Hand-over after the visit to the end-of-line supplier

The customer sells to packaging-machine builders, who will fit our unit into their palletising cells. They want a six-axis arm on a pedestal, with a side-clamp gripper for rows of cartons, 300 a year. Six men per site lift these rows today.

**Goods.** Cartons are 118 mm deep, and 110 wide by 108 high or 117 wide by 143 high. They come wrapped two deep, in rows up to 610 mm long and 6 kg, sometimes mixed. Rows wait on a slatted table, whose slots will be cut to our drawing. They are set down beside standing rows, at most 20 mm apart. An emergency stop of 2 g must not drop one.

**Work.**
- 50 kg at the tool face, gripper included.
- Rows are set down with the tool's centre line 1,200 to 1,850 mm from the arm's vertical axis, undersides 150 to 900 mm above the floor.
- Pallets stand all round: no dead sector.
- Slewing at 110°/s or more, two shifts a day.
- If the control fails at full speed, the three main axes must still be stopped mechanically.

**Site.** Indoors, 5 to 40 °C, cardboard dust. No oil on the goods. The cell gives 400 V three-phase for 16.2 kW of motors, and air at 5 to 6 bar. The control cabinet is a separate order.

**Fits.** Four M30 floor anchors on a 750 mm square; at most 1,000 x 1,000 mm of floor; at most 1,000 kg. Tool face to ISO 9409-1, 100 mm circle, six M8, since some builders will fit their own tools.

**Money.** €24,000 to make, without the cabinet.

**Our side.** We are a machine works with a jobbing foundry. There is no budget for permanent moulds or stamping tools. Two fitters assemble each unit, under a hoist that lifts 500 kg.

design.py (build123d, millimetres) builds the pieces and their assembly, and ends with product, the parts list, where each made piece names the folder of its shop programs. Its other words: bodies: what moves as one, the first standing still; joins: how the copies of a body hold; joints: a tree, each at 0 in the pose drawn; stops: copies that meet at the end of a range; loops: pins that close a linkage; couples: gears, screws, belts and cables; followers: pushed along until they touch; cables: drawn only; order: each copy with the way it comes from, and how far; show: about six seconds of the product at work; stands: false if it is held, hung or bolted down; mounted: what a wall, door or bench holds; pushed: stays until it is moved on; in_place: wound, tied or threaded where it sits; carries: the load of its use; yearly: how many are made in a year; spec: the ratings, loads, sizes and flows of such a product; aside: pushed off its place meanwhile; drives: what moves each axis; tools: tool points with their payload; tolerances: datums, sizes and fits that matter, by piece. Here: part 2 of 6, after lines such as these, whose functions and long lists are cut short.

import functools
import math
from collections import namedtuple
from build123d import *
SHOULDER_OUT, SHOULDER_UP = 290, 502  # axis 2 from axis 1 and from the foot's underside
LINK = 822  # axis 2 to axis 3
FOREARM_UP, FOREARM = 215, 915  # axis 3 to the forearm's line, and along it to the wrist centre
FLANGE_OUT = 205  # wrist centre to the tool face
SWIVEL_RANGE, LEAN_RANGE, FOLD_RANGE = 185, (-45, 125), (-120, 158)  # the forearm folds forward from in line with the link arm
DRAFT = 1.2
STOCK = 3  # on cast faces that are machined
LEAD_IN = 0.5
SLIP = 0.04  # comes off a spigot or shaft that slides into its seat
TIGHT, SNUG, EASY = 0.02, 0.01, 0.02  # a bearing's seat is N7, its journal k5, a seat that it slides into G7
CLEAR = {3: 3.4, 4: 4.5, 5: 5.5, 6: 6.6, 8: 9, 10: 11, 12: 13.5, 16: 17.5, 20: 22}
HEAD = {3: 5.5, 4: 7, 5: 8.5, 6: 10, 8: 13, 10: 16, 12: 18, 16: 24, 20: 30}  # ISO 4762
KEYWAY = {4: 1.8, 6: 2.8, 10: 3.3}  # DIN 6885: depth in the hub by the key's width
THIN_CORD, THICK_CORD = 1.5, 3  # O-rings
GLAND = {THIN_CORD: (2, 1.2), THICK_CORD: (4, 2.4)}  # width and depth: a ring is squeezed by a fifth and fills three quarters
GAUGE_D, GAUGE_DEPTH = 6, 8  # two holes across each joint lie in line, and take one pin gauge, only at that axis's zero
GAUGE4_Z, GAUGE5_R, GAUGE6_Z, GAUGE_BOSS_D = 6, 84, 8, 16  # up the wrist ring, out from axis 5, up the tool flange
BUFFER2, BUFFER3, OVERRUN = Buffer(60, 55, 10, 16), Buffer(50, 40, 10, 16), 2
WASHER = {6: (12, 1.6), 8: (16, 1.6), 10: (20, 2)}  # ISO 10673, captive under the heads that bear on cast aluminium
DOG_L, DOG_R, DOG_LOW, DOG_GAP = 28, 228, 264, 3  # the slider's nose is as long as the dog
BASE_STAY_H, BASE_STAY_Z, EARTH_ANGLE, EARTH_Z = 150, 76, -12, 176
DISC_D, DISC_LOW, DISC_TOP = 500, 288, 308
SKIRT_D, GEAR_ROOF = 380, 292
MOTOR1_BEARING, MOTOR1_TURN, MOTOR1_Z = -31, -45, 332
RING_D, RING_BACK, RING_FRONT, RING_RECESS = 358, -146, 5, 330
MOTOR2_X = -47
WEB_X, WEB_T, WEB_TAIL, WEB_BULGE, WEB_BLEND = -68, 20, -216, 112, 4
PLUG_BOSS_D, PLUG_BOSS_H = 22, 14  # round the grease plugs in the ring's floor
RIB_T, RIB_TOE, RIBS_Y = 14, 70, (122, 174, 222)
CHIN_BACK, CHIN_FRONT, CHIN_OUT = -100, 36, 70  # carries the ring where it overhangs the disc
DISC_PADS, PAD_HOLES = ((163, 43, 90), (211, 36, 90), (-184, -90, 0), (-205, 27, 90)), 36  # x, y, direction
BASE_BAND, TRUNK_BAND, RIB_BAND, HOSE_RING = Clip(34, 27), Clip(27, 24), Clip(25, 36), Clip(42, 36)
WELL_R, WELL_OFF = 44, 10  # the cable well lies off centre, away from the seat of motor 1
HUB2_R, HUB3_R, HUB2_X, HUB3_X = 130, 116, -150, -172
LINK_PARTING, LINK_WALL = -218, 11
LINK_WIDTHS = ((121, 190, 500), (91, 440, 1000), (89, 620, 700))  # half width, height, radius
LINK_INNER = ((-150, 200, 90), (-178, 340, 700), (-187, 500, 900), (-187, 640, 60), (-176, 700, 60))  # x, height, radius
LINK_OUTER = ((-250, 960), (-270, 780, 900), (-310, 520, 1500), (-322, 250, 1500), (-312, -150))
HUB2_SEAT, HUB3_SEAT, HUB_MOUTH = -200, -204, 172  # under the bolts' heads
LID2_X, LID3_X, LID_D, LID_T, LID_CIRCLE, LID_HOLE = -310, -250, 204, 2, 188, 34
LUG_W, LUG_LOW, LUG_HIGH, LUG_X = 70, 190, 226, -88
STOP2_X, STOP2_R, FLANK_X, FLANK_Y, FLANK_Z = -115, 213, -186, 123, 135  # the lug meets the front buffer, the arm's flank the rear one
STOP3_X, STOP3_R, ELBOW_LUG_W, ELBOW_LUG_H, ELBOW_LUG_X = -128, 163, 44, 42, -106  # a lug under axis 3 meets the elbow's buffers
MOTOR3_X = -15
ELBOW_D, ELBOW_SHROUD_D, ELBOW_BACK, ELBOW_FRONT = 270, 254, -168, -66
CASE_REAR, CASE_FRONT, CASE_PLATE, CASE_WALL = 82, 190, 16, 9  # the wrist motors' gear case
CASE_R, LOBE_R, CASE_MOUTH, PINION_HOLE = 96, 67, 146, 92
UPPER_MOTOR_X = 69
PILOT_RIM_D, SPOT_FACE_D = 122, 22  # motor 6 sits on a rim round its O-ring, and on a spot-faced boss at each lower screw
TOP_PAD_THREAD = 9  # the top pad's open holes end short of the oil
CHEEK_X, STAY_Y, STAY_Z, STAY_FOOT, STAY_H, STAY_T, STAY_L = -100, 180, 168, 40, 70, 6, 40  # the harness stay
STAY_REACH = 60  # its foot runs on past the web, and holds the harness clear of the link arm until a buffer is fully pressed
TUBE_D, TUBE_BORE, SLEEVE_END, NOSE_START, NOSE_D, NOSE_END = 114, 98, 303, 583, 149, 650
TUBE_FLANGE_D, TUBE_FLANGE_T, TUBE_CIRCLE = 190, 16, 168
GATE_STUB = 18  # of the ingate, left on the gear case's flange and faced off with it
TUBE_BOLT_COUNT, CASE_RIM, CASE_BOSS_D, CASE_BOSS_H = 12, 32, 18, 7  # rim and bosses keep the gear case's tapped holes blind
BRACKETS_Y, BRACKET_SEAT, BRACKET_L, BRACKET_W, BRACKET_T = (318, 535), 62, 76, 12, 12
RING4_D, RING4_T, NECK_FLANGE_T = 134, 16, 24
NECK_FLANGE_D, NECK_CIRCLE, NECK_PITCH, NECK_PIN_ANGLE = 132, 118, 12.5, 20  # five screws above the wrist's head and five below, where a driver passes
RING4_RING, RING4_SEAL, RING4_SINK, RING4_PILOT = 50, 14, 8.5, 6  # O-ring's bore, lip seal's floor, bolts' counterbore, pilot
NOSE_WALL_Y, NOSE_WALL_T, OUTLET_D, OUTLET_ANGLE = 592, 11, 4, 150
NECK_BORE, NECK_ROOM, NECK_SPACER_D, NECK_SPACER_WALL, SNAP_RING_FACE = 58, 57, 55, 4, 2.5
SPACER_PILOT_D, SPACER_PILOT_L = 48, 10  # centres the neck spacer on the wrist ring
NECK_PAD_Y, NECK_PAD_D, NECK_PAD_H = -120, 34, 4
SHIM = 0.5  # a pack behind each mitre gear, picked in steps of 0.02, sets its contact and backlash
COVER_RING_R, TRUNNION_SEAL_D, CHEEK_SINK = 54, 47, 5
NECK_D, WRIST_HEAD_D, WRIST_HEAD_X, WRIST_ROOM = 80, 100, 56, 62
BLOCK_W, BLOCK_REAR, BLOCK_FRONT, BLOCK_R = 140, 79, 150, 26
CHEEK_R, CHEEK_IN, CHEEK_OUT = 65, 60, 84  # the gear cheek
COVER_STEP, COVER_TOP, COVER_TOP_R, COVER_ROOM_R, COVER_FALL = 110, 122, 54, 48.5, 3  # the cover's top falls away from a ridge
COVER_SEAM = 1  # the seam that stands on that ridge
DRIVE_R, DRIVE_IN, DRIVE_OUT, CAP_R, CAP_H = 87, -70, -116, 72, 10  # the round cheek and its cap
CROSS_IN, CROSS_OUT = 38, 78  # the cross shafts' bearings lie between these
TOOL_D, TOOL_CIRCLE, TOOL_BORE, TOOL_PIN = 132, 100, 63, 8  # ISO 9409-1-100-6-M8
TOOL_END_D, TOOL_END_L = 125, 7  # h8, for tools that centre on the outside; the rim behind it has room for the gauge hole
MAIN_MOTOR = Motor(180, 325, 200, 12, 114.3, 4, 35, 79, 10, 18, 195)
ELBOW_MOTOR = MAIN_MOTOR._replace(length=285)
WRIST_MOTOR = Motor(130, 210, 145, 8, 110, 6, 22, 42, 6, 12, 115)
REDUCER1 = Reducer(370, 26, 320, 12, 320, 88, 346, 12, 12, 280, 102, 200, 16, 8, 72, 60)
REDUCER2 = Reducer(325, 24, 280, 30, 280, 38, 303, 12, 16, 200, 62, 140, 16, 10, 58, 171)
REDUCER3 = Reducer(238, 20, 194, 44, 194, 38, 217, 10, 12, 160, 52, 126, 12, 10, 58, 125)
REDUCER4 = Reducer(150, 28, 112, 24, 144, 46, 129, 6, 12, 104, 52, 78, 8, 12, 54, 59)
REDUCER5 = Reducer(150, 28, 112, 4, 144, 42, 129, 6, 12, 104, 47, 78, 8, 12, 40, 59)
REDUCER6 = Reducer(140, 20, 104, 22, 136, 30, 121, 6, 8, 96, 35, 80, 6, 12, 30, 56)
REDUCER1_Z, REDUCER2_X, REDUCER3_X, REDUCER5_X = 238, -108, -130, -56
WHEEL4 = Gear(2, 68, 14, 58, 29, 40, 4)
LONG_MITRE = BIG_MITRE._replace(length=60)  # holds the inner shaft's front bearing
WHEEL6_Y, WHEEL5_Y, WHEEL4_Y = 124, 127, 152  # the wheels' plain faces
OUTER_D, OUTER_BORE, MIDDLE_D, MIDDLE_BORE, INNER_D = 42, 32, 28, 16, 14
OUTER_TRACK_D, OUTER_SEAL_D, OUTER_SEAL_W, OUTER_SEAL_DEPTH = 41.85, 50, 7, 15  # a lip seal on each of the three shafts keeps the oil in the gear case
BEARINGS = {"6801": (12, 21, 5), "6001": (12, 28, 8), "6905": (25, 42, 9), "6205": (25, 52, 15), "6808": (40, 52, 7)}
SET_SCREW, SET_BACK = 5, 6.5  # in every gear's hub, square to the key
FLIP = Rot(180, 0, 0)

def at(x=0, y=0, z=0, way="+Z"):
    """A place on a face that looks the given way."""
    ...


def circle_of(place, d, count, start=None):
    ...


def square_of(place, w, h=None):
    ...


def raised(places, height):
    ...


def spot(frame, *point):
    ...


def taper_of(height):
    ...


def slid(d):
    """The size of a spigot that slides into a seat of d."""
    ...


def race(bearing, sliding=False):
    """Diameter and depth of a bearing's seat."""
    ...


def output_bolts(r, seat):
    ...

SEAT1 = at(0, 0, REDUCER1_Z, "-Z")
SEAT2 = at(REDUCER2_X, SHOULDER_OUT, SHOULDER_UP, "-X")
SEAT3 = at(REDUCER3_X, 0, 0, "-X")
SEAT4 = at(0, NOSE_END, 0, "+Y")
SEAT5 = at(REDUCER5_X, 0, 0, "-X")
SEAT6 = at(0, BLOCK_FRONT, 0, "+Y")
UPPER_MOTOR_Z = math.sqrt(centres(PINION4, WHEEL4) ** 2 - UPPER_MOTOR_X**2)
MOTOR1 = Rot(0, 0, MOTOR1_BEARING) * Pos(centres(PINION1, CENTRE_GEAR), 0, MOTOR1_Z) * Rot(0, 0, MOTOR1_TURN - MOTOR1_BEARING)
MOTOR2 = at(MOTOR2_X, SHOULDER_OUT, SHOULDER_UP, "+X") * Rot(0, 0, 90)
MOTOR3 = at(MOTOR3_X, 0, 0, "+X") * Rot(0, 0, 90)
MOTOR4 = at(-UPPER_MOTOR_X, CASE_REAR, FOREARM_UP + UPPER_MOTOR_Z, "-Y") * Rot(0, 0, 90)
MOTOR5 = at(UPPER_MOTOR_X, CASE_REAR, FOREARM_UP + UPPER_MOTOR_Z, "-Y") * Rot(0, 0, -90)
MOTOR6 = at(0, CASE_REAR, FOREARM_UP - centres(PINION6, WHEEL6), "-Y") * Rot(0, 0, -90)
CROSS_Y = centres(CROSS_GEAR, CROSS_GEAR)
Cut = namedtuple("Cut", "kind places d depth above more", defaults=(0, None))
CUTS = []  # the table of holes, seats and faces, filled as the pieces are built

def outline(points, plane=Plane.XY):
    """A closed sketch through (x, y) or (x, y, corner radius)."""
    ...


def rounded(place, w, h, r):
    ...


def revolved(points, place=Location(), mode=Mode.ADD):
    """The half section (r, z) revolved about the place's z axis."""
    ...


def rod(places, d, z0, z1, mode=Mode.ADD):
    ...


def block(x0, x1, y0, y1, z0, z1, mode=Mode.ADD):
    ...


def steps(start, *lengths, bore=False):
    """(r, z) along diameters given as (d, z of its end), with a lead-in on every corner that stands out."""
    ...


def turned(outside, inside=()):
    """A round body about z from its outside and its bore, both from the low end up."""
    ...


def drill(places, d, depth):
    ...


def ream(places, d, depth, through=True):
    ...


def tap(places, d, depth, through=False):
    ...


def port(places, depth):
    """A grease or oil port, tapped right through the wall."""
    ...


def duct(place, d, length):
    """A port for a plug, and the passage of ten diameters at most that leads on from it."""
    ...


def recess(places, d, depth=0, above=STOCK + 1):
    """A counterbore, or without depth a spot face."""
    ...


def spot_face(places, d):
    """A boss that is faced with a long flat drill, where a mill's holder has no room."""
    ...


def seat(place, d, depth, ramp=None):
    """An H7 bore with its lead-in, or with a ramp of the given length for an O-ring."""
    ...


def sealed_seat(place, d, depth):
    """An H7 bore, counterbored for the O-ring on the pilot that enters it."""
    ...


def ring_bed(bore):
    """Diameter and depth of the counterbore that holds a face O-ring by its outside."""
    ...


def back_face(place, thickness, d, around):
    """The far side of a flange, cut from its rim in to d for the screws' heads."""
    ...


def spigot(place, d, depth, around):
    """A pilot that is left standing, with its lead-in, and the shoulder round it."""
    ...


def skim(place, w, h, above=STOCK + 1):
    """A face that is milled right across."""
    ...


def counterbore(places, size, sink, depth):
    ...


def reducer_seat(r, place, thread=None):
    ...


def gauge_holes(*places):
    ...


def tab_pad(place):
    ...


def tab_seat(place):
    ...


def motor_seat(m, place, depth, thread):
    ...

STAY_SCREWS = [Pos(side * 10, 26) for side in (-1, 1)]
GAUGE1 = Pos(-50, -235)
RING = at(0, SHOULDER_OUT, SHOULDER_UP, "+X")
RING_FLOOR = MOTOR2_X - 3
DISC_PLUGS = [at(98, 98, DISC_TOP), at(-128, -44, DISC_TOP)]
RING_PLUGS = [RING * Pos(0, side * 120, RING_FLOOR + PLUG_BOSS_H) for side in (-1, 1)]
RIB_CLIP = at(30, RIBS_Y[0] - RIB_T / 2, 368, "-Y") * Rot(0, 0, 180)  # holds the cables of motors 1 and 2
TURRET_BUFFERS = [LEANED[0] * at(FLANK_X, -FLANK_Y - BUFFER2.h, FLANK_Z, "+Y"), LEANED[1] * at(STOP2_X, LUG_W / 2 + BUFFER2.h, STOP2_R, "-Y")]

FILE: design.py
def turret_web():
    """The sloping web, which bends round the cable well."""
    with BuildPart() as web:
        with BuildSketch(Plane.XY.offset(DISC_TOP - 5)) as plan:
            for grown, mode in ((0, Mode.ADD), (-WEB_T, Mode.SUBTRACT)):
                Circle(WEB_BULGE + grown, mode=mode)
                with Locations((WEB_X - WEB_T / 2 - grown, 20)):
                    Rectangle(250, 500, align=(Align.MIN, Align.CENTER), mode=mode)
            fillet([v for v in plan.vertices() if abs(v.Y) < WEB_BULGE], 24)
        extrude(amount=400)
        crest = SHOULDER_UP + RING_D / 2
        slope = [(WEB_TAIL, DISC_TOP - 5), (SHOULDER_OUT - 62, DISC_TOP - 5), (SHOULDER_OUT - 25, DISC_TOP + 25), (SHOULDER_OUT - 25, crest - 12), (SHOULDER_OUT - 84, crest - 14, 20), (WEB_TAIL, DISC_TOP + 6)]
        extrude(outline(slope, Plane.YZ), 200, both=True, mode=Mode.INTERSECT)
        fillet([e for f in web.faces() if 0.3 < f.normal_at().Z < 0.95 for e in f.edges() if e.bounding_box().size.Y > 1], WEB_BLEND)
        rod([Location()], DISC_D, DISC_LOW, DISC_TOP)
        fillet(web.edges(Select.NEW).filter_by_position(Axis.Y, WEB_TAIL - 1, RIBS_Y[-1]), WEB_BLEND)  # its root blends into the disc
        rod([Location()], DISC_D, DISC_LOW, DISC_TOP, Mode.SUBTRACT)
        extrude(rounded(at(-40, -110, 360, "-X"), 22, 48, 5), 60, mode=Mode.SUBTRACT)
        extrude(rounded(at(-70, 0, 385, "-X"), 56, 90, 20), 60, mode=Mode.SUBTRACT)  # the harness leaves here
    return web.part


def turret_casting():
    r = REDUCER2
    with BuildPart() as turret:
        skirt = REDUCER1_Z - STOCK
        revolved([(0, skirt), (SKIRT_D / 2 - 1.5, skirt), (SKIRT_D / 2, DISC_LOW, 6), (DISC_D / 2, DISC_LOW), (DISC_D / 2 - 0.5, DISC_TOP, 5), (0, DISC_TOP)])
        add(turret_web())
        extrude(rounded(MOTOR1 * Pos(0, 0, DISC_TOP - MOTOR1_Z - 1), MAIN_MOTOR.frame + 2, MAIN_MOTOR.frame + 2, 10), MOTOR1_Z - DISC_TOP + STOCK + 1, taper=DRAFT)
        for x, y, way in DISC_PADS:
            extrude(rounded(Pos(x, y, DISC_TOP - 1) * Rot(0, 0, way), 62, 24, 11), 6, taper=10)
        for y in RIBS_Y:
            top = SHOULDER_UP - math.sqrt((RING_D / 2 - 4) ** 2 - (SHOULDER_OUT - y + RIB_T / 2) ** 2)
            heel = max(RING_BACK + 6, 12 - math.sqrt((DISC_D / 2) ** 2 - (y + RIB_T) ** 2))
            rib = [(heel, DISC_TOP - 5), (RIB_TOE, DISC_TOP - 5), (RIB_TOE, DISC_TOP + 5), (RING_FRONT - 6, top), (RING_BACK + 6, top)]
            extrude(outline(rib, Plane.XZ.offset(-y)), RIB_T / 2, both=True)
        chin = [(SKIRT_D / 2, DISC_LOW + 1), (DISC_D / 2 - 5, DISC_LOW + 1, 20), (SHOULDER_OUT + CHIN_OUT, SHOULDER_UP - math.sqrt((RING_D / 2 - 4) ** 2 - CHIN_OUT**2), 2), (RIBS_Y[-1], DISC_TOP + 50), (RIBS_Y[-1], DISC_TOP - 5)]
        extrude(outline(chin, Plane.YZ.offset(CHIN_BACK)), CHIN_FRONT - CHIN_BACK)
        rear, front = TURRET_BUFFERS
        extrude(rounded(rear * Pos(20, 0), BUFFER2.d + 42, BUFFER2.d + 2, 12), -44)
        (_, y0, z0), (_, y1, z1) = spot(rear, 0, -20, -2), spot(rear, 0, -20, -42)
        buttress = [(y0, z0), (y1, z1), (y1 + 16, DISC_TOP - 5), (RIBS_Y[0], DISC_TOP - 5), (RIBS_Y[0], z0)]  # ties the rear buffer's boss to disc, rib and ring
        extrude(outline(buttress, Plane.YZ.offset(RING_BACK + 2)), 2 * RIB_T)
        extrude(rounded(front * Pos(0, -28), BUFFER2.d, BUFFER2.d + 58, 8), -24)
        gusset = [(BUFFER2.d / 2, -23), (-152, -72), (-84, -23)]
        extrude(outline(gusset, Plane(front * Plane.YZ.location)), WEB_T, both=True)
        extrude(rounded(at(0, DOG_R - 24, DISC_LOW, "-Z"), DOG_L, 48, 3), DISC_LOW - DOG_LOW, taper=DRAFT)
        back = RING_BACK - STOCK
        revolved([(0, back), (RING_D / 2 - 2, back), (RING_D / 2, WEB_X), (RING_D / 2 - 2, RING_FRONT, 5), (0, RING_FRONT)], RING)
        hole, step, floor = MAIN_MOTOR.spigot / 2 - STOCK, REDUCER2_X - STOCK, RING_FLOOR - 12
        revolved([(0, back), (r.d / 2, back), (r.d / 2 - 1, step), (r.spigot / 2 - STOCK, step), (r.spigot / 2 - STOCK - 1, floor), (hole, floor), (hole, RING_FLOOR),
                  (RING_RECESS / 2 - 2, RING_FLOOR, 10), (RING_RECESS / 2 + 1, CHIN_FRONT + 1), (0, CHIN_FRONT + 1)], RING, Mode.SUBTRACT)
        extrude(rounded(RING * Pos(0, 0, RING_FLOOR - 1), MAIN_MOTOR.frame + 6, MAIN_MOTOR.frame + 6, 12), MOTOR2_X + STOCK - RING_FLOOR + 1, taper=5)
        rod([RING], hole * 2, floor - 1, 0, Mode.SUBTRACT)
        rod(RING_PLUGS, PLUG_BOSS_D, -PLUG_BOSS_H - 1, 0)
        rod(circle_of(RING, MAIN_MOTOR.circle, 4), 26, REDUCER2_X + r.sunk + 2, floor + 1)  # keep the motor's tapped holes blind
        room = REDUCER1.spigot / 2 - STOCK
        revolved([(0, skirt), (room, skirt), (room - 2, GEAR_ROOF, 8), (34, GEAR_ROOF), (33.5, DISC_TOP), (0, DISC_TOP)], mode=Mode.SUBTRACT)
        revolved([(0, DISC_TOP), (WELL_R, DISC_TOP), (WELL_R + 1, MOTOR1_Z + 9), (0, MOTOR1_Z + 9)], Rot(0, 0, MOTOR1_BEARING) * Pos(-WELL_OFF, 0), Mode.SUBTRACT)
        rod([MOTOR1], 72, GEAR_ROOF - MOTOR1_Z - 1, STOCK + 1, Mode.SUBTRACT)
    return turret.part


def make_turret():
    with BuildPart() as turret:
        add(turret_casting())
        recess([SEAT1], SKIRT_D + 6)
        reducer_seat(REDUCER1, SEAT1)
        recess([at(0, 0, GEAR_ROOF + 2, "-Z")], 96)
        seat(at(0, 0, GEAR_ROOF + 2, "-Z"), 80, 8)  # for the sleeve's lip seal
        skim(MOTOR1, MAIN_MOTOR.frame + 4, MAIN_MOTOR.frame + 4)
        motor_seat(MAIN_MOTOR, MOTOR1, 6, 20)
        tap([Pos(x, y, DISC_TOP + 5) * Rot(0, 0, way) * Pos(s * PAD_HOLES / 2, 0) for x, y, way in DISC_PADS for s in (-1, 1)], 6, 11)
        rim = RING * Pos(0, 0, RING_BACK) * FLIP
        recess([rim], RING_D + 2)
        recess([rim], REDUCER2.d + 5, REDUCER2_X - RING_BACK, 0)
        reducer_seat(REDUCER2, SEAT2)
        skim(MOTOR2, MAIN_MOTOR.frame + 8, MAIN_MOTOR.frame + 8)
        motor_seat(MAIN_MOTOR, MOTOR2, 16, 20)
        port(DISC_PLUGS, DISC_TOP - GEAR_ROOF)
        port(RING_PLUGS, 12 + PLUG_BOSS_H)
        tap(TURRET_BUFFERS, BUFFER2.bolt, BUFFER2.stud + 3)
        tap([RIB_CLIP], 6, RIB_T, through=True)
        ream([GAUGE1 * at(z=DISC_TOP)], GAUGE_D, DISC_TOP - DISC_LOW)
        gauge_holes(at(LUG_X - 12, SHOULDER_OUT, SHOULDER_UP + RING_D / 2))
    return turret.part


def eye_of(c):
    """The middle of a clip's loop; the bundle runs along x."""
    return Pos(0, -c.off, c.d / 2 + 2)


def make_clip(c):
    with BuildPart() as clip:
        loop = [eye_of(c) * at(way="+X")]
        block(-7.5, 7.5, -c.off, 9, 0, 1.6)
        rod(loop, c.d + 3, -7.5, 7.5)
        rod(loop, c.d, -7.5, 7.5, Mode.SUBTRACT)
        rod([Location()], CLEAR[6], 0, 1.6, Mode.SUBTRACT)
    return clip.part


# ================================================================ link arm
LINK_HUBS = ((0, REDUCER2, REDUCER2_X, HUB2_X, HUB2_SEAT, LID2_X), (LINK, REDUCER3, REDUCER3_X, HUB3_X, HUB3_SEAT, LID3_X))
LIDS = [at(LID2_X, 0, 0, "-X"), at(LID3_X, 0, LINK, "-X")]
LINK_EARTH = at(HUB2_SEAT, 49, 0, "-X")
LINK_CLIPS = [at(*p, "-X") * Rot(0, 0, -90) for p in ((HUB2_SEAT, TRUNK_BAND.off, 42), (HUB3_SEAT, 9, LINK - 44))]  # on posts, under the lids


def jack_holes(x, z):
    """Screws in these push the arm off a reducer's pilot."""
    return circle_of(at(x - 5, 0, z, "+X"), 46, 4)


def link_shape(wall=0):
    """The waisted arm, or with a wall the room inside it."""
    with BuildPart() as arm:
        with BuildSketch(Plane.YZ.offset(LINK_PARTING)) as plan:
            side = [(HUB2_R - wall, 0), (HUB2_R - wall, 50, 600), *[(w - wall, z, r) for w, z, r in LINK_WIDTHS], (HUB3_R - wall, LINK - 24, 200), (HUB3_R - wall, LINK)]
            add(outline([*side, *[(-p[0], *p[1:]) for p in side[::-1]]]))
            Circle(HUB2_R - wall)
            with Locations((0, LINK)):
                Circle(HUB3_R - wall)
        extrude(plan.sketch, 115, both=True, taper=DRAFT)
        inner = [(HUB2_X - 2, -150), *LINK_INNER, (LINK_INNER[-1][0], 960)]
        extrude(outline([*[(p[0] - wall, *p[1:]) for p in inner], *[(p[0] + wall, *p[1:]) for p in LINK_OUTER]], Plane.XZ), 150, both=True, mode=Mode.INTERSECT)
        edges = [e for f in arm.faces() if abs(f.normal_at().X) > 0.7 for e in f.edges()]
        fillet([e for e in edges if edges.count(e) == 1], 4 if wall else 8)
    return arm.part


@functools.cache
def link_body():
    with BuildPart() as body:
        add(link_shape())
        for (z, _, _, face, _, _), r in zip(LINK_HUBS, (HUB2_R - 11, HUB3_R - 11)):
            revolved([(0, -12), (r, -12), (r - 1, STOCK), (0, STOCK)], at(face, 0, z, "+X"))
        for z, r, case, face, _, _ in LINK_HUBS:
            floor = case - r.out - face
            revolved([(0, floor - 5), (34, floor - 5, 4), (40, floor + STOCK), (r.out_d / 2 - 4, floor + STOCK), (r.out_d / 2 - STOCK, STOCK), (0, STOCK)], at(face, 0, z, "+X"), Mode.SUBTRACT)
        extrude(rounded(at(HUB2_X - 10, 0, (LUG_LOW + LUG_HIGH) / 2, "+X"), LUG_W + 3, LUG_HIGH - LUG_LOW + 3, 6), LUG_X - HUB2_X + 10, taper=DRAFT)
        fillet(body.edges(Select.NEW), 5)
        fillet(body.edges().group_by(Axis.X)[-1], 3)
        extrude(rounded(at(HUB3_X - 18, 0, LINK - STOP3_R, "+X"), ELBOW_LUG_W + 3, ELBOW_LUG_H + 3, 4), ELBOW_LUG_X - HUB3_X + 18, taper=DRAFT)
    return body.part


@functools.cache
def link_room():
    with BuildPart() as room:
        add(link_shape(LINK_WALL))
        for z, _, _, face, floor, lid in LINK_HUBS:
            rod([at(0, 0, z, "+X")], 2 * HUB2_R + 6, floor - STOCK, face, Mode.SUBTRACT)  # the hub's flange
            rod([at(0, 0, z, "+X")], LID_D + 2 * LINK_WALL, lid - 40, lid + 12, Mode.SUBTRACT)  # the lid's rim
            rod([at(0, 0, z, "+X")], HUB_MOUTH, lid - 60, lid + 14)
            revolved([(0, -STOCK - 1), (41, -STOCK - 1), (34, 5, 4), (0, 5)], at(floor, 0, z, "+X"))
        block(HUB3_SEAT - STOCK, HUB3_X, -HUB3_R, HUB3_R, LINK - STOP3_R - ELBOW_LUG_H / 2 - 6, LINK - HUB3_R, Mode.SUBTRACT)  # the flange runs on behind the stop lug
        block(HUB2_SEAT - STOCK, HUB2_X, -HUB2_R, 26 - FLANK_Y, 0, FLANK_Z + BUFFER2.d / 2, Mode.SUBTRACT)  # and behind the flank that meets a buffer
    return room.part


def link_arm_casting():
    with BuildPart() as casting:
        add(link_body())
        add(link_room(), mode=Mode.SUBTRACT)
    return casting.part


def make_link_arm():
    with BuildPart() as arm:
        add(link_arm_casting())
        for z, r, case, face, floor, lid in LINK_HUBS:
            hub = at(face, 0, z, "+X")
            recess([hub], 2 * HUB2_R - 16, above=STOCK + 0.5)
            seat(hub, r.out_d, face - case + r.out)
            drill([p * FLIP for p in output_bolts(r, at(case, 0, z, "-X"))], CLEAR[r.out_bolt], case - r.out - floor + STOCK)
            tap(jack_holes(case - r.out, z), 10, case - r.out - floor - 10, through=True)
            recess([at(lid, 0, z, "-X")], LID_D + 2, above=32)
            recess([at(floor, 0, z, "-X")], HUB_MOUTH - 4)
            tap(circle_of(at(lid, 0, z, "-X"), LID_CIRCLE, 4), 5, 12, through=True)
        tap([LINK_EARTH], 6, 11)
        tap(LINK_CLIPS, 6, 13)
        ream([at(LUG_X - 12, 0, LUG_HIGH + 1)], GAUGE_D, LUG_HIGH - LUG_LOW + 2)
        ream([at(ELBOW_LUG_X - 8, 0, LINK - STOP3_R - ELBOW_LUG_H / 2 - 1, "-Z")], GAUGE_D, ELBOW_LUG_H + 2)
    return arm.part


def make_link_lid():
    with BuildPart() as lid:
        with BuildSketch():
            Circle(LID_D / 2)
            Circle(LID_HOLE, mode=Mode.SUBTRACT)
        extrude(amount=LID_T)
        drill(circle_of(at(z=LID_T), LID_CIRCLE, 4), CLEAR[5], LID_T)
    return lid.part


def make_grommet():
    with BuildPart() as grommet:
        r = LID_HOLE
        revolved([(r - 4, -3, 2), (r + 4, -3, 2), (r + 4, 0), (r, 0), (r, LID_T), (r + 4, LID_T), (r + 4, LID_T + 3, 2), (r - 4, LID_T + 3, 2)])
    return grommet.part


# ================================================================ elbow housing
TUBE_SEAT = at(0, CASE_FRONT, FOREARM_UP, "+Y")
WRIST_MOTORS = (MOTOR4, MOTOR5, MOTOR6)
LOBE_Z = FOREARM_UP + UPPER_MOTOR_Z
MOTOR_PADS = [(at(0, CASE_REAR, LOBE_Z, "-Y"), 2 * UPPER_MOTOR_X + WRIST_MOTOR.frame, WRIST_MOTOR.frame), (MOTOR6 * Pos(-40, 0), 90, WRIST_MOTOR.frame), (MOTOR6 * Pos(20, 7), 70, 114)]
MOTOR6_FEET = [p for p in circle_of(MOTOR6, WRIST_MOTOR.circle, 4) if p.position.Z < MOTOR6.position.Z]
STAY = at(CHEEK_X - 1, STAY_Y, STAY_Z, "-X") * Rot(0, 0, 90)
STAY_CLIP, BASE_STAY_CLIP = [at(0, -reach, leg - 11, "-Y") * Rot(0, 0, turn) for reach, leg, turn in ((STAY_REACH, STAY_H, 90), (0, BASE_STAY_H, -90))]
ELBOW_EARTH = at(CHEEK_X, 130, 204, "-X")
CASE_PLUGS = [Pos(side * UPPER_MOTOR_X, 135, LOBE_Z) * Rot(0, side * 65, 0) * Pos(0, 0, LOBE_R) for side in (-1, 1)]
ELBOW_PLUGS = [at(MOTOR3_X - 30, 0, 1 - ELBOW_MOTOR.frame / 2, "-Z"), at(MOTOR3_X - 30, ELBOW_MOTOR.frame / 2 - 1, -6, "+Y")]
CASE_DRAIN = Plane((0, 131, 40), z_dir=(0, 4, -3)).location  # in the chin under the gears
TOP_PAD, SIDE_PAD = at(0, CASE_FRONT - 27, LOBE_Z + LOBE_R + 7), at(110, CASE_FRONT - 24, FOREARM_UP - 18, "+X")  # for the user's gear
ELBOW_BUFFERS = [Rot(end + side * OVERRUN - 90, 0, 0) * at(STOP3_X, side * (ELBOW_LUG_W / 2 + BUFFER3.h), -STOP3_R, way) * Rot(0, 0, 90 + side * 90)
                 for side, end, way in zip((-1, 1), FOLD_RANGE, ("+Y", "-Y"))]


def tube_bolts(place):
    """The bolt over pinion 4 is left out, which also clocks the forearm."""
    return circle_of(place, TUBE_CIRCLE, TUBE_BOLT_COUNT, round(math.degrees(math.atan2(-UPPER_MOTOR_Z, -UPPER_MOTOR_X))))[1:]


def case_section(y, wall=0):
    """The gear case across the forearm: a drum for the wheels and a lobe for each upper pinion."""
    with BuildSketch(Plane.XZ.offset(-y)) as section:
        with Locations((0, FOREARM_UP)):
            Circle(CASE_R - 2.2 * wall)
        with Locations((0, LOBE_Z)):
            SlotCenterToCenter(2 * UPPER_MOTOR_X, 2 * (LOBE_R - wall))
        fillet([v for v in section.vertices() if abs(math.hypot(v.X, v.Y - FOREARM_UP) - CASE_R + 2.2 * wall) < 0.01], 10)
    return section.sketch


def elbow_body():
    with BuildPart() as body:
        plate, frame = CASE_REAR + CASE_PLATE, WRIST_MOTOR.frame / 2 + 3
        extrude(case_section(plate - 8), plate - CASE_FRONT - 4)
        fillet(body.edges().group_by(Axis.Y)[-1], 7)
        rod([TUBE_SEAT], TUBE_FLANGE_D + 6, -16, STOCK)
        wide, low = UPPER_MOTOR_X + frame, MOTOR6.position.Z - frame
        tee = [(frame, low, 6), (frame, LOBE_Z - frame, 6), (wide, LOBE_Z - frame, 6), (wide, LOBE_Z + frame, 8)]
        extrude(outline([*tee, *[(-x, z, r) for x, z, r in tee[::-1]]], Plane.XZ.offset(-plate)), CASE_PLATE - 1.5)
        for place, w, h in MOTOR_PADS:
            extrude(rounded(place * Pos(0, 0, -2), w, h, 10), STOCK + 2)
        rod([MOTOR6], PILOT_RIM_D, -2, STOCK)
        rod(MOTOR6_FEET, CASE_BOSS_D, -2, STOCK)
        extrude(rounded(TOP_PAD * Pos(0, 0, -9), 110, 26, 8), 9, taper=5)
        extrude(rounded(SIDE_PAD * Pos(0, 0, -40), 24, 100, 5), 40, taper=DRAFT)
        for side, place in zip((1, -1), ELBOW_BUFFERS):
            extrude(rounded(place * Pos(side * 13, -16), BUFFER3.d + 28, BUFFER3.d + 34, 6), -16)
        ends = [[spot(place, 0, out, -8)[1:] for out in (-BUFFER3.d - 10, BUFFER3.d / 2)] for place in ELBOW_BUFFERS]
        extrude(outline([tuple(p) for p in ends[0] + ends[1][::-1]], Plane.YZ.offset(STOP3_X)), 10, both=True)  # a rib backs both buffers
        chin = [(plate - 4, 12, 5), (plate + 12, 12, 10), (CASE_FRONT - 8, 108, 40), (CASE_FRONT - 8, 190), (plate - 4, 190)]
        extrude(outline(chin, Plane.YZ.offset(-80)), 122)
        web = [(-10, 0), (108, -62), (CASE_FRONT - 12, 95, 40), (CASE_FRONT - 12, 250), (plate - 6, 250), (plate - 6, 215), (-10, 125)]
        extrude(outline(web, Plane.YZ.offset(CHEEK_X)), 28)
        extrude(rounded(STAY * Pos(0, STAY_FOOT / 2 + 4, -2), STAY_L, STAY_FOOT - 10, 10), STOCK + 2)
        back = ELBOW_BACK - STOCK
        revolved([(0, back), (ELBOW_SHROUD_D / 2, back), (ELBOW_SHROUD_D / 2 + 1.5, -124, 3), (ELBOW_D / 2 - 1.5, -124), (ELBOW_D / 2, ELBOW_FRONT - 2, 10),
                  (100, ELBOW_FRONT - 2), (96, ELBOW_FRONT + 10), (0, ELBOW_FRONT + 10)], at(way="+X"))
        extrude(rounded(at(ELBOW_FRONT - 4, 0, 0, "+X"), ELBOW_MOTOR.frame - 2, ELBOW_MOTOR.frame - 2, 10), MOTOR3_X + STOCK - ELBOW_FRONT + 4)
        block(-77, MOTOR3_X - 2, 70, plate - 2, 21, 87)
    return body.part


def elbow_room():
    r = REDUCER3
    with BuildPart() as room:
        plate = CASE_REAR + CASE_PLATE
        extrude(case_section(plate, CASE_WALL), plate - CASE_FRONT + 18)
        extrude(outline([(plate + 8, 30, 5), (CASE_FRONT - 30, 92, 10), (CASE_FRONT - 30, 180), (plate + 8, 180)], Plane.YZ.offset(-64)), 94)
        revolved([(CASE_MOUTH / 2 + 1, 0), (CASE_R + 4, 0), (CASE_R + 4, -CASE_RIM, 4), (CASE_MOUTH / 2 + 1, -CASE_RIM)], TUBE_SEAT, Mode.SUBTRACT)
        rod([MOTOR4], PINION_HOLE, CASE_REAR - CASE_FRONT + 19, 0)
        rod([p for motor in WRIST_MOTORS for p in circle_of(motor, WRIST_MOTOR.circle, 4)], CASE_BOSS_D, -CASE_PLATE - CASE_BOSS_H, 0, Mode.SUBTRACT)
        rod([TUBE_SEAT], CASE_MOUTH - 2 * STOCK, -20, STOCK)
        rod(WRIST_MOTORS, PINION_HOLE, -CASE_PLATE - 12, STOCK)
        back, step, floor = ELBOW_BACK - STOCK, REDUCER3_X - STOCK, REDUCER3_X + r.sunk + 2
        hole = ELBOW_MOTOR.spigot / 2 - STOCK
        revolved([(0, back), (r.d / 2 - 1, back), (r.d / 2 - 2, step), (r.spigot / 2 - STOCK, step), (r.spigot / 2 - STOCK - 1, floor), (78, floor), (76, MOTOR3_X - 16, 8),
                  (hole, MOTOR3_X - 16), (hole, MOTOR3_X + STOCK), (0, MOTOR3_X + STOCK)], at(way="+X"))
    return room.part


def elbow_housing_casting():
    with BuildPart() as casting:
        add(elbow_body())
        add(elbow_room(), mode=Mode.SUBTRACT)
    return casting.part


def make_elbow_housing():
    with BuildPart() as housing:
        add(elbow_housing_casting())
        rim = at(ELBOW_BACK, 0, 0, "-X")
        recess([rim], ELBOW_SHROUD_D + 4)
        recess([rim], REDUCER3.d + 3, REDUCER3_X - ELBOW_BACK, 0)
        reducer_seat(REDUCER3, SEAT3)
        skim(STAY * Pos(0, STAY_FOOT / 2 + 4), STAY_L + 4, STAY_FOOT - 6)
        tap([STAY * p for p in STAY_SCREWS], 6, 13)
        tap([ELBOW_EARTH], 6, 11)
        skim(MOTOR3, ELBOW_MOTOR.frame + 4, ELBOW_MOTOR.frame + 4, 85)
        motor_seat(ELBOW_MOTOR, MOTOR3, 17, 22)
        spot_face(MOTOR6_FEET, SPOT_FACE_D)
        for place, w, h in MOTOR_PADS:
            skim(place, w + 2, h + 2)
        recess([MOTOR6], PILOT_RIM_D + 2)
        for motor in WRIST_MOTORS:
            motor_seat(WRIST_MOTOR, motor, WRIST_MOTOR.pilot + 1, 15)
        recess([TUBE_SEAT], TUBE_FLANGE_D + 10, above=GATE_STUB + 1)
        sealed_seat(TUBE_SEAT, CASE_MOUTH, 19)
        tap(tube_bolts(TUBE_SEAT), 10, 22)
        port(CASE_PLUGS, CASE_WALL + 3)
        port(ELBOW_PLUGS, 15)
        port([CASE_DRAIN], 15)
        tap(ELBOW_BUFFERS, BUFFER3.bolt, BUFFER3.stud + 3)
        tap([TOP_PAD * Pos(side * 40, 0) for side in (-1, 1)], 6, TOP_PAD_THREAD)
        tap([SIDE_PAD * Pos(0, side * 38) for side in (-1, 1)], 6, 11)
        gauge_holes(at(ELBOW_LUG_X - 8, 0, 1 - ELBOW_D / 2, "-Z"))
    return housing.part


def angle_stay(leg, clip, reach=0):
    with BuildPart() as stay:
        extrude(outline([(-reach, 0), (STAY_FOOT, 0), (STAY_FOOT, STAY_T), (STAY_T - reach, STAY_T), (STAY_T - reach, leg), (-reach, leg)], Plane.YZ), STAY_L / 2, both=True)
        drill([p * FLIP for p in STAY_SCREWS], CLEAR[6], STAY_T)
        tap([clip], 6, STAY_T, through=True)
    return stay.part


def make_harness_stay():
    return angle_stay(STAY_H, STAY_CLIP, STAY_REACH)


def make_base_stay():
    return angle_stay(BASE_STAY_H, BASE_STAY_CLIP)


# ================================================================ forearm: its line is the y axis
TUBE_REAR = WHEEL4_Y + WHEEL4.length
TUBE_BOLTS = tube_bolts(at(0, CASE_FRONT + TUBE_FLANGE_T, 0, "+Y"))
BRACKETS = [at(0, y, BRACKET_SEAT) for y in BRACKETS_Y]

BRACKET_HOLES = [Pos(side * 28, 0) for side in (-1, 1)]
BRACKET_SCREWS = [bracket * p for bracket in BRACKETS for p in BRACKET_HOLES]
NOSE_PLUGS = [Rot(0, side * 55, 0) * at(0, NOSE_START + 20, NOSE_D / 2 - 1) for side in (-1, 1)]
NOSE_WALL = at(0, NOSE_WALL_Y, 0, "+Y")
NOSE_TAB = at(-REDUCER4.d / 2 - 1, NOSE_END + REDUCER4.out + GAUGE4_Z, 0, "-X") * Rot(0, 0, -90)
HOSE_X, LEAD_X, HOSE_D, LEAD_D, PINCH = -8, 8, 8, 6, 0.5  # the brackets grip the air hose and the signal lead


def forearm_body():
    with BuildPart() as body:
        rear, flange, tube, nose = TUBE_REAR - STOCK, CASE_FRONT + TUBE_FLANGE_T + STOCK, TUBE_D / 2, NOSE_D / 2
        revolved([(0, rear), (CASE_MOUTH / 2 + STOCK, rear), (CASE_MOUTH / 2 + STOCK, CASE_FRONT - STOCK), (TUBE_FLANGE_D / 2, CASE_FRONT - STOCK), (TUBE_FLANGE_D / 2, flange, 2), (tube + 6, flange, 8),
                  (tube + 5, SLEEVE_END, 2), (tube, SLEEVE_END + 2, 2), (tube, NOSE_START, 8), (nose, NOSE_START + 32, 6), (nose, NOSE_END + STOCK), (0, NOSE_END + STOCK)], at(way="+Y"))
        for bracket in BRACKETS:
            extrude(rounded(bracket * Pos(0, 0, -22), BRACKET_L + 4, BRACKET_W + 6, 6), 22 + STOCK, taper=3)
        for side in (-1, 1):  # the seams along the tube
            extrude(outline([(side * (tube - 1), -3), (side * (tube + 1), 0), (side * (tube - 1), 3)], Plane.XZ.offset(-SLEEVE_END)), NOSE_START + 5 - SLEEVE_END, dir=(0, 1, 0))
        rod(NOSE_PLUGS, 22, -16, 0)
        tab_pad(NOSE_TAB)
    return body.part


def forearm_room():
    with BuildPart() as room:
        bore, mouth, behind, before = TUBE_BORE / 2, REDUCER4.spigot / 2 - STOCK, NOSE_WALL_Y - NOSE_WALL_T, NOSE_WALL_Y + STOCK
        revolved([(0, TUBE_REAR - STOCK), (20, TUBE_REAR - STOCK), (20, TUBE_REAR + 19), (bore, TUBE_REAR + 19, 10), (bore, behind, 5), (20, behind),
                  (20, before), (mouth, before, 2.5), (mouth, NOSE_END + STOCK), (0, NOSE_END + STOCK)], at(way="+Y"))
    return room.part


def forearm_casting():
    with BuildPart() as casting:
        add(forearm_body())
        add(forearm_room(), mode=Mode.SUBTRACT)
    return casting.part


def make_forearm():
    with BuildPart() as forearm:
        add(forearm_casting())
        rear = at(0, TUBE_REAR, 0, "-Y")
        recess([rear], CASE_MOUTH + 10)
        spigot(rear, slid(CASE_MOUTH), CASE_FRONT - TUBE_REAR, TUBE_FLANGE_D + 4)
        back_face(at(0, CASE_FRONT, 0, "-Y"), TUBE_FLANGE_T, TUBE_CIRCLE - WASHER[10][0] - 2, TUBE_FLANGE_D)
        recess([rear], OUTER_D + 4, 20, 0)
        seat(rear, *race("6808"))
        seat(rear * Pos(0, 0, -BEARINGS["6808"][2]), OUTER_SEAL_D, OUTER_SEAL_DEPTH - BEARINGS["6808"][2])
        drill([p * FLIP for p in raised(TUBE_BOLTS, -TUBE_FLANGE_T)], CLEAR[10], TUBE_FLANGE_T)
        recess([SEAT4], NOSE_D + 4)
        reducer_seat(REDUCER4, SEAT4, 18)
        recess([NOSE_WALL], OUTER_SEAL_D + 12)
        recess([NOSE_WALL], OUTER_D + 4, NOSE_WALL_T + 1, 0)
        seat(NOSE_WALL, OUTER_SEAL_D, OUTER_SEAL_W)
        tab_seat(NOSE_TAB)
        for bracket in BRACKETS:
            skim(bracket, BRACKET_L + 24, 22)
        tap(BRACKET_SCREWS, 5, 10)
        port(NOSE_PLUGS, 23)
    return forearm.part


def make_hose_bracket():
    with BuildPart() as bracket:
        with BuildSketch():
            half = BRACKET_L / 2
            notches = [p for x, d in ((HOSE_X, HOSE_D + PINCH), (LEAD_X, LEAD_D + PINCH))
                       for p in ((x - d / 2, 0), (x - d / 2, d - 2 * PINCH, 2), (x + d / 2, d - 2 * PINCH, 2), (x + d / 2, 0))]
            add(outline([(-half, 0), *notches, (half, 0), (half, BRACKET_T, 3), (-half, BRACKET_T, 3)]))
        extrude(amount=BRACKET_W)
        drill([at(p.position.X, BRACKET_T, BRACKET_W / 2, "+Y") for p in BRACKET_HOLES], CLEAR[5], BRACKET_T)
    return bracket.part


# ================================================================ wrist: its centre is the origin
RING4_Y = NOSE_END + REDUCER4.out - FOREARM  # the output face of reducer 4
NECK_Y = RING4_Y + RING4_T
NECK_HOLES = [Rot(0, 0, side * 90 + k * NECK_PITCH) * Pos(NECK_CIRCLE / 2, 0) for side in (-1, 1) for k in range(-2, 3)]
NECK_PINS = circle_of(Location(), NECK_CIRCLE, 2, NECK_PIN_ANGLE)
NECK_SEAT = at(0, NECK_Y, 0, "+Y")
NECK_PAD = at(0, NECK_PAD_Y, -NECK_D / 2 - NECK_PAD_H, "-Z")
NECK_FACE = at(0, NECK_Y, 0, "-Y")
HEAD_PLUGS = [at(0, 0, -WRIST_HEAD_D / 2, "-Z"), at(0, WRIST_HEAD_D / 2, 0, "+Y")]
TRUNNION_END = CROSS_OUT + 4
GAUGE5 = at(REDUCER5_X, -GAUGE5_R, 0, "-X")
GREASE_OUTLET = Rot(0, 0, OUTLET_ANGLE) * at(RING4_D / 2, 0, GAUGE4_Z, "+X")


def backing(g):
    """From a mitre gear's apex to the face behind its shims."""
    return g.length + SHIM


def make_wrist_ring():
    r, pilot = REDUCER4, RING4_T + RING4_PILOT
    with BuildPart() as ring:
        turned(steps(-4, (RING4_D, RING4_T), (NECK_BORE - SLIP, pilot), (SPACER_PILOT_D - SLIP, pilot + SPACER_PILOT_L)),
               steps(-4, (r.out_d, 0), ring_bed(RING4_RING), (32, RING4_SEAL), (40, pilot + SPACER_PILOT_L), bore=True))
        counterbore(circle_of(at(z=RING4_T), r.out_circle, r.out_bolts), r.out_bolt, RING4_SINK, RING4_T)
        tap(raised(NECK_HOLES, RING4_T), 6, 12.5)
        ream(raised(NECK_PINS, RING4_T), 8, 10, through=False)
        duct(GREASE_OUTLET, OUTLET_D, (RING4_D - OUTER_BORE) / 2 + 1)
        gauge_holes(at(-RING4_D / 2, 0, GAUGE4_Z, "-X"))
    return ring.part


def cross_bore(place, depth):
    """The seat of a cross shaft's two bearings, with its circlip groove (DIN 472)."""
    seat(place, race("6001", sliding=True)[0], depth)
    recess([place], 24, depth + 8, 0)
    groove = place * Pos(0, 0, CROSS_OUT - CROSS_IN - depth + 1.3)
    rod([groove], 29.4, -1.3, 0, Mode.SUBTRACT)
    CUTS.append(Cut("groove", [groove], 29.4, 1.3))


def wrist_body_outside():
    with BuildPart() as body:
        face, head, flange = REDUCER5_X - STOCK, WRIST_HEAD_D / 2, REDUCER5.d / 2 - 1
        revolved([(0, face), (flange, face), (flange, -33, 4), (head, -31, 5), (head, WRIST_HEAD_X + 2, 8), (20 + STOCK, WRIST_HEAD_X + STOCK), (20 + STOCK, TRUNNION_END + 2), (0, TRUNNION_END + STOCK)], at(way="+X"))
        rear, top = NECK_Y - STOCK, NECK_Y + NECK_FLANGE_T + STOCK
        revolved([(0, rear), (NECK_FLANGE_D / 2, rear), (NECK_FLANGE_D / 2, top, 3), (NECK_D / 2, top, 5), (NECK_D / 2, -6), (0, -6)], at(way="+Y"))
        fillet(body.edges(Select.NEW), 3)
        revolved([(0, -12), (NECK_PAD_D / 2 + 1, -12), (NECK_PAD_D / 2, 0, 2), (0, 0)], NECK_PAD)
        rod([GAUGE5], GAUGE_BOSS_D + 6, REDUCER5_X + NECK_BORE / 2 + 4, STOCK)
    return body.part


def wrist_body_casting():
    with BuildPart() as casting:
        add(wrist_body_outside())
        revolved([(0, REDUCER5_X - STOCK), (46, REDUCER5_X - STOCK), (44, -47, 4), (WRIST_ROOM / 2 + 4, -45), (WRIST_ROOM / 2 + 3, CROSS_IN - 5, 6), (0, CROSS_IN - 5)], at(way="+X"), Mode.SUBTRACT)
        rod([at(way="+Y")], 46, NECK_Y - 10, 0, Mode.SUBTRACT)
        rod([at(way="+Y")], NECK_ROOM, -LONG_MITRE.length - 1, 0, Mode.SUBTRACT)
    return casting.part


def make_wrist_body():
    with BuildPart() as body:
        add(wrist_body_casting())
        end, (d, wide), deep = at(TRUNNION_END, 0, 0, "+X"), race("6205", sliding=True), -NECK_Y - backing(LONG_MITRE)
        recess([NECK_FACE], NECK_FLANGE_D + 4)
        back_face(NECK_FACE, NECK_FLANGE_T, NECK_CIRCLE - WASHER[6][0] - 2, NECK_FLANGE_D)
        seat(NECK_FACE, d, deep)
        sealed_seat(NECK_FACE, NECK_BORE, deep - wide + SNAP_RING_FACE)  # this floor stops the bearing's snap ring; the spacer takes the gears' thrust
        port(HEAD_PLUGS, 18)
        drill([NECK_SEAT * p * FLIP for p in NECK_HOLES], CLEAR[6], NECK_FLANGE_T)
        ream([NECK_SEAT * p * FLIP for p in NECK_PINS], 8, 15, through=False)
        tap([NECK_PAD], 6, 9)
        recess([GAUGE5], GAUGE_BOSS_D + 12)
        gauge_holes(GAUGE5)
        recess([SEAT5], REDUCER5.d + 4)
        reducer_seat(REDUCER5, SEAT5, 17)
        recess([end], 50)
        spigot(end, BEARINGS["6808"][0] + SNUG, TRUNNION_END - WRIST_HEAD_X, WRIST_HEAD_D + 4)
        cross_bore(end, TRUNNION_END - CROSS_IN)
    return body.part


NECK_SPACER_L = -backing(LONG_MITRE) - BEARINGS["6205"][2] - NECK_Y - RING4_PILOT - SHIM


def make_neck_spacer():
    with BuildPart() as spacer:
        turned(steps(0, (NECK_SPACER_D, NECK_SPACER_L)), steps(0, (SPACER_PILOT_D, SPACER_PILOT_L + 1), (NECK_SPACER_D - 2 * NECK_SPACER_WALL, NECK_SPACER_L), bore=True))
    return spacer.part


CHEEK = at(CHEEK_OUT, 0, 0, "+X")
COVER_SCREWS = [Pos(y, 0) * Rot(0, 0, a) * Pos(CHEEK_R - 6.5, 0) for y, angles in ((0, (100, 180, 260)), (CROSS_Y, (-80, 0, 80))) for a in angles]
COVER_PLUGS = [Pos(y, 0, COVER_TOP - CHEEK_OUT) for y in (0, CROSS_Y)]
BLOCK_PADS = [at(0, BLOCK_FRONT - 26, -BLOCK_W / 2, "-Z"), at(0, BLOCK_FRONT - 26, BLOCK_W / 2)]
BLOCK_PLUGS = [BLOCK_PADS[0], BLOCK_PADS[1] * Pos(28, 0, -3)]
BLOCK_TAB = at(0, BLOCK_FRONT + REDUCER6.out + GAUGE6_Z, BLOCK_W / 2 + 1.5)
DRIVE_FACE = at(DRIVE_IN, 0, 0, "-X")
DRIVE_SCREWS = square_of(Pos(122, 0), 28, 68)
DRIVE_PINS = [Pos(110, side * 14) for side in (-1, 1)]
DRIVE_ARM_T = 16
HOSE_GUIDE = Pos(132, 0, DRIVE_ARM_T + 2) * Rot(0, 0, -90)  # a ring on a post leads hose and lead round the cheek


def stadium(place, r):
    with BuildSketch(Plane(place)) as sketch:
        with Locations((CROSS_Y / 2, 0)):
            SlotCenterToCenter(CROSS_Y, 2 * r)
    return sketch.sketch


def swing_body():
    with BuildPart() as body:
        half, front = BLOCK_W / 2, BLOCK_FRONT + STOCK
        extrude(rounded(at(-2, front + 1, 0, "-Y"), BLOCK_W + 4, BLOCK_W, BLOCK_R), front - BLOCK_REAR + 2)
        extrude(stadium(at(CHEEK_IN - 1, 0, 0, "+X"), CHEEK_R - 0.5), CHEEK_OUT + STOCK - CHEEK_IN + 2)
        plan = [(-half - STOCK, BLOCK_REAR), (CHEEK_IN, BLOCK_REAR), (CHEEK_IN, -half), (CHEEK_OUT + STOCK, -half), (CHEEK_OUT + STOCK, front), (-half - STOCK, front)]
        extrude(outline(plan), half + 5, both=True, taper=1, mode=Mode.INTERSECT)
        for side, face in zip((-1, 1), BLOCK_PADS):
            extrude(outline([(BLOCK_REAR - 1, side * 38), (BLOCK_REAR + 23, side * (half + 1)), (BLOCK_REAR - 1, side * (half + 1))], Plane.YZ.offset(CHEEK_IN + 2)), BLOCK_W, dir=(-1, 0, 0), mode=Mode.SUBTRACT)  # clears the neck
            extrude(rounded(face * FLIP, 72, 36, 10), 3, taper=25, mode=Mode.SUBTRACT)
            extrude(rounded(face * Pos(0, 0, -3), 44, 16, 6), 3, taper=25)
        revolved([(0, -29), (31, -28, 6), (31, CHEEK_IN + 2), (0, CHEEK_IN + 2)], at(0, CROSS_Y, 0, "+X"))
        tab_pad(BLOCK_TAB)
    return body.part


def swing_housing_casting():
    with BuildPart() as casting:
        add(swing_body())
        mouth = REDUCER6.spigot / 2 - STOCK
        revolved([(0, STOCK), (mouth, STOCK), (mouth - 2, -46, 10), (0, -46)], SEAT6, Mode.SUBTRACT)
        extrude(rounded(at(-19, CROSS_Y + 14, 0, "+X"), 70, 42, 20), CROSS_IN - 5 + 19, mode=Mode.SUBTRACT)  # room of the mitre gears
    return casting.part


def make_swing_housing():
    with BuildPart() as housing:
        add(swing_housing_casting())
        skim(CHEEK * Pos(CROSS_Y / 2, 0), CROSS_Y + 2 * CHEEK_R + 4, 2 * CHEEK_R + 4)
        seat(CHEEK, race("6808")[0], 14)
        seat(CHEEK * Pos(0, 0, -14), TRUNNION_SEAL_D, CHEEK_OUT - CHEEK_IN - 13)
        wide, deep = GLAND[THIN_CORD]
        extrude(stadium(CHEEK, COVER_RING_R + wide / 2) - stadium(CHEEK, COVER_RING_R - wide / 2), -deep, mode=Mode.SUBTRACT)
        CUTS.append(Cut("ring_groove", [CHEEK], wide, deep, 0, (COVER_RING_R, CROSS_Y)))
        port(BLOCK_PLUGS[:1], 24)
        port(BLOCK_PLUGS[1:], 34)
        tab_seat(BLOCK_TAB)
        cross_bore(CHEEK * Pos(CROSS_Y, 0), CHEEK_OUT - CROSS_IN)
        tap([CHEEK * p for p in COVER_SCREWS], 4, 10)
        skim(DRIVE_FACE * Pos((BLOCK_REAR + BLOCK_FRONT) / 2, 0), BLOCK_FRONT - BLOCK_REAR + 20, BLOCK_W)
        tap([DRIVE_FACE * p for p in DRIVE_SCREWS], 8, 16)
        ream([DRIVE_FACE * p for p in DRIVE_PINS], 8, 10, through=False)
        skim(SEAT6 * Pos(7, 0), BLOCK_W + 30, BLOCK_W + 4)
        reducer_seat(REDUCER6, SEAT6)
    return housing.part


def make_gear_cover():
    with BuildPart() as cover:
        add(gear_cover_casting())
        skim(at(CROSS_Y / 2, 0, 0, "-Z"), CROSS_Y + 2 * CHEEK_R + 4, 2 * CHEEK_R + 4)
        counterbore(raised(COVER_SCREWS, COVER_TOP - CHEEK_OUT), 4, COVER_TOP - CHEEK_OUT - 22, COVER_TOP - CHEEK_OUT)
        port(COVER_PLUGS, 8)
    return cover.part


def gear_cover_casting():
    with BuildPart() as cover:
        step = COVER_STEP - CHEEK_OUT
        extrude(stadium(at(z=-STOCK), CHEEK_R), step + STOCK, taper=DRAFT)
        extrude(cover.faces().sort_by(Axis.Z)[-1], COVER_TOP - COVER_STEP, taper=math.degrees(math.atan2(CHEEK_R - COVER_TOP_R, COVER_TOP - COVER_STEP)))
        fillet(cover.edges().group_by(Axis.Z)[-1], 5)
        top = COVER_TOP - CHEEK_OUT
        fall = [(2 * COVER_SEAM, top - COVER_SEAM), (CHEEK_R, top - COVER_FALL), (CHEEK_R, top + 1)]
        extrude(outline([(0, top), *mirrored(fall)], Plane.YZ), CROSS_Y + CHEEK_R, both=True, mode=Mode.SUBTRACT)
        extrude(stadium(at(z=-STOCK), COVER_ROOM_R + 3), step + STOCK + 4, taper=2, mode=Mode.SUBTRACT)
        fillet(cover.edges().filter_by_position(Axis.Z, step + 3.9, step + 4.1).filter_by(Plane.XY), 4)
    return cover.part


def make_cover_ring():
    """The gear cover's O-ring as it lies in its groove."""
    with BuildPart() as o_ring:
        for end in (Rot(0, 0, 90), Pos(CROSS_Y, 0) * Rot(0, 0, -90)):
            with BuildSketch(Plane(end * Pos(COVER_RING_R, 0) * Plane.XZ.location), mode=Mode.PRIVATE) as cord:
                Circle(THIN_CORD / 2)
            extrude(cord.sketch, CROSS_Y)
            revolve(cord.sketch, Axis.Z.located(end), 180)
    return o_ring.part


DRIVE_DEPTH = DRIVE_IN - REDUCER5_X + REDUCER5.out  # from the cheek's joint face to the reducer's output
DRIVE_H = DRIVE_IN - DRIVE_OUT
CHEEK_EAR = at(-GAUGE5_R, 0, DRIVE_H - 8)


def drive_cheek_casting():
    with BuildPart() as cheek:
        extrude(outline([(0, -72), (BLOCK_FRONT - 1, -48, 12), (BLOCK_FRONT - 1, 48, 12), (0, 72)], Plane.XY.offset(-STOCK)), DRIVE_ARM_T + STOCK + 2, taper=2)
        revolved([(0, -STOCK), (DRIVE_R, -STOCK), (DRIVE_R - 0.6, 20, 2), (DRIVE_R - 4, 23), (DRIVE_R - 4.5, DRIVE_H - 8, 4), (CAP_R + 3, DRIVE_H - 7), (CAP_R + 2, DRIVE_H + STOCK), (0, DRIVE_H + STOCK)])
        ear = CHEEK_EAR.position.Z + STOCK
        revolved([(0, -ear), (GAUGE_BOSS_D / 2, -ear), (GAUGE_BOSS_D / 2 - taper_of(ear), 0, 2), (0, 0)], CHEEK_EAR)
        cup, pilot = REDUCER5.d / 2 + 2, REDUCER5.out_d / 2 - STOCK
        revolved([(0, -STOCK), (cup + 1, -STOCK), (cup - 0.5, DRIVE_DEPTH - 3, 3), (pilot, DRIVE_DEPTH - 3), (0, DRIVE_DEPTH - 3)], mode=Mode.SUBTRACT)
    return cheek.part


def make_drive_cheek():
    r = REDUCER5
    with BuildPart() as cheek:
        add(drive_cheek_casting())
        tail = GAUGE5_R + GAUGE_BOSS_D / 2
        skim(at((BLOCK_FRONT - tail) / 2, 0, 0, "-Z"), BLOCK_FRONT + tail + 6, 2 * DRIVE_R + 4)
        seat(at(0, 0, DRIVE_DEPTH - 3, "-Z"), r.out_d, 3)
        recess([at(z=DRIVE_H)], 2 * CAP_R + 10)
        bolts = circle_of(at(z=DRIVE_H), r.out_circle, r.out_bolts)
        recess(bolts, WASHER[r.out_bolt][0] + 1, CHEEK_SINK, 0)
        drill(bolts, CLEAR[r.out_bolt], DRIVE_H - DRIVE_DEPTH)
        tap([at(z=DRIVE_H)], 8, DRIVE_H - DRIVE_DEPTH, through=True)
        recess(raised(DRIVE_SCREWS, DRIVE_ARM_T), 17)
        drill(raised(DRIVE_SCREWS, DRIVE_ARM_T), CLEAR[8], DRIVE_ARM_T)
        ream([p * FLIP for p in DRIVE_PINS], 8, DRIVE_ARM_T + 2)
        tap([HOSE_GUIDE], 6, 12)
        ream([CHEEK_EAR], GAUGE_D, CHEEK_EAR.position.Z)
    return cheek.part


def make_wrist_cap():
    r = REDUCER5
    with BuildPart() as cap:
        turned([(CAP_R - LEAD_IN, 0), (CAP_R, LEAD_IN), (CAP_R, 5), (CAP_R - 2, 6.5), (20, CAP_H)], steps(0, (CLEAR[8], 5), (18, CAP_H), bore=True))
        recess(circle_of(FLIP, r.out_circle, r.out_bolts), HEAD[r.out_bolt] + 1.5, r.out_bolt - CHEEK_SINK + 2, 0)  # over the bolts' heads
    return cap.part


TOOL_T = FLANGE_OUT - BLOCK_FRONT - REDUCER6.out
TOOL_BOLTS = circle_of(Location(), TOOL_CIRCLE, 6)
TOOL_DOWEL = Pos(TOOL_CIRCLE / 2, 0)


def make_tool_flange():
    r = REDUCER6
    with BuildPart() as flange:
        turned(steps(-4, (TOOL_D, TOOL_T - TOOL_END_L), (slid(TOOL_END_D), TOOL_T)), steps(-4, (r.out_d, 0), (50, TOOL_T - 7), (TOOL_BORE, TOOL_T), bore=True))
        counterbore(circle_of(at(z=TOOL_T), r.out_circle, r.out_bolts), r.out_bolt, 9, TOOL_T)
        tap(raised(TOOL_BOLTS, TOOL_T), 8, 15)
        ream(raised([TOOL_DOWEL], TOOL_T), TOOL_PIN, 10, through=False)
        gauge_holes(at(0, -TOOL_D / 2, GAUGE6_Z, "-Y"))
    return flange.part


# ================================================================ gears and shafts
def tooth_half(g, r):
    """Half the angle of a 20 degree involute tooth at the radius r."""
    pitch, angle = g.module * g.teeth / 2, math.radians(20)
    here = math.acos(min(1, pitch * math.cos(angle) / r))
    return math.degrees((math.pi * g.module / 2 - g.backlash) / (2 * pitch) + math.tan(angle) - angle - math.tan(here) + here)


def flank(g, r, side, tooth=0):
    return Vector(r, 0).rotate(Axis.Z, 360 * tooth / g.teeth + side * tooth_half(g, r))


def teeth(g):
    """A spur gear's outline, with a tooth on +x."""
    pitch = g.module * g.teeth / 2
    root, tip = pitch - 1.25 * g.module, pitch + g.module
    foot, edges = max(root, pitch * math.cos(math.radians(20))), []
    foot = foot if foot > root + 0.2 else root
    for k in range(g.teeth):
        for side in (-1, 1):
            edges.append(Edge.make_three_point_arc(*[flank(g, r, side, k) for r in (foot, (foot + tip) / 2, tip)]))
            if foot > root:
                edges.append(Edge.make_line(flank(g, root, side, k), flank(g, foot, side, k)))
        edges += [Edge.make_line(flank(g, tip, -1, k), flank(g, tip, 1, k)), Edge.make_line(flank(g, root, 1, k), flank(g, root, -1, k + 1))]
    return Face(Wire(edges))


def set_screw_of(g):
    """The top of a gear's set screw when its tip is on the shaft."""
    return at(0, g.bore / 2 + SET_SCREW, g.length - SET_BACK, "+Y")


def hub_fixing(g):
    block(0, g.bore / 2 + KEYWAY[g.key], -g.key / 2, g.key / 2, 0, g.length, Mode.SUBTRACT)
    tap([at(0, g.hub / 2, g.length - SET_BACK, "+Y")], SET_SCREW, (g.hub - g.bore) / 2 + 0.8, through=True)


def spur_gear(g, *pocket):
    with BuildPart() as gear:
        blank = steps(0, (g.module * (g.teeth + 2), g.width), (g.hub, g.length - 1.5), (g.bore + 3, g.length))
        turned(blank, steps(0, *pocket, (g.bore, g.length), bore=True))
        extrude(teeth(g), g.length + 1, both=True, mode=Mode.INTERSECT)
        hub_fixing(g)
    return gear.part
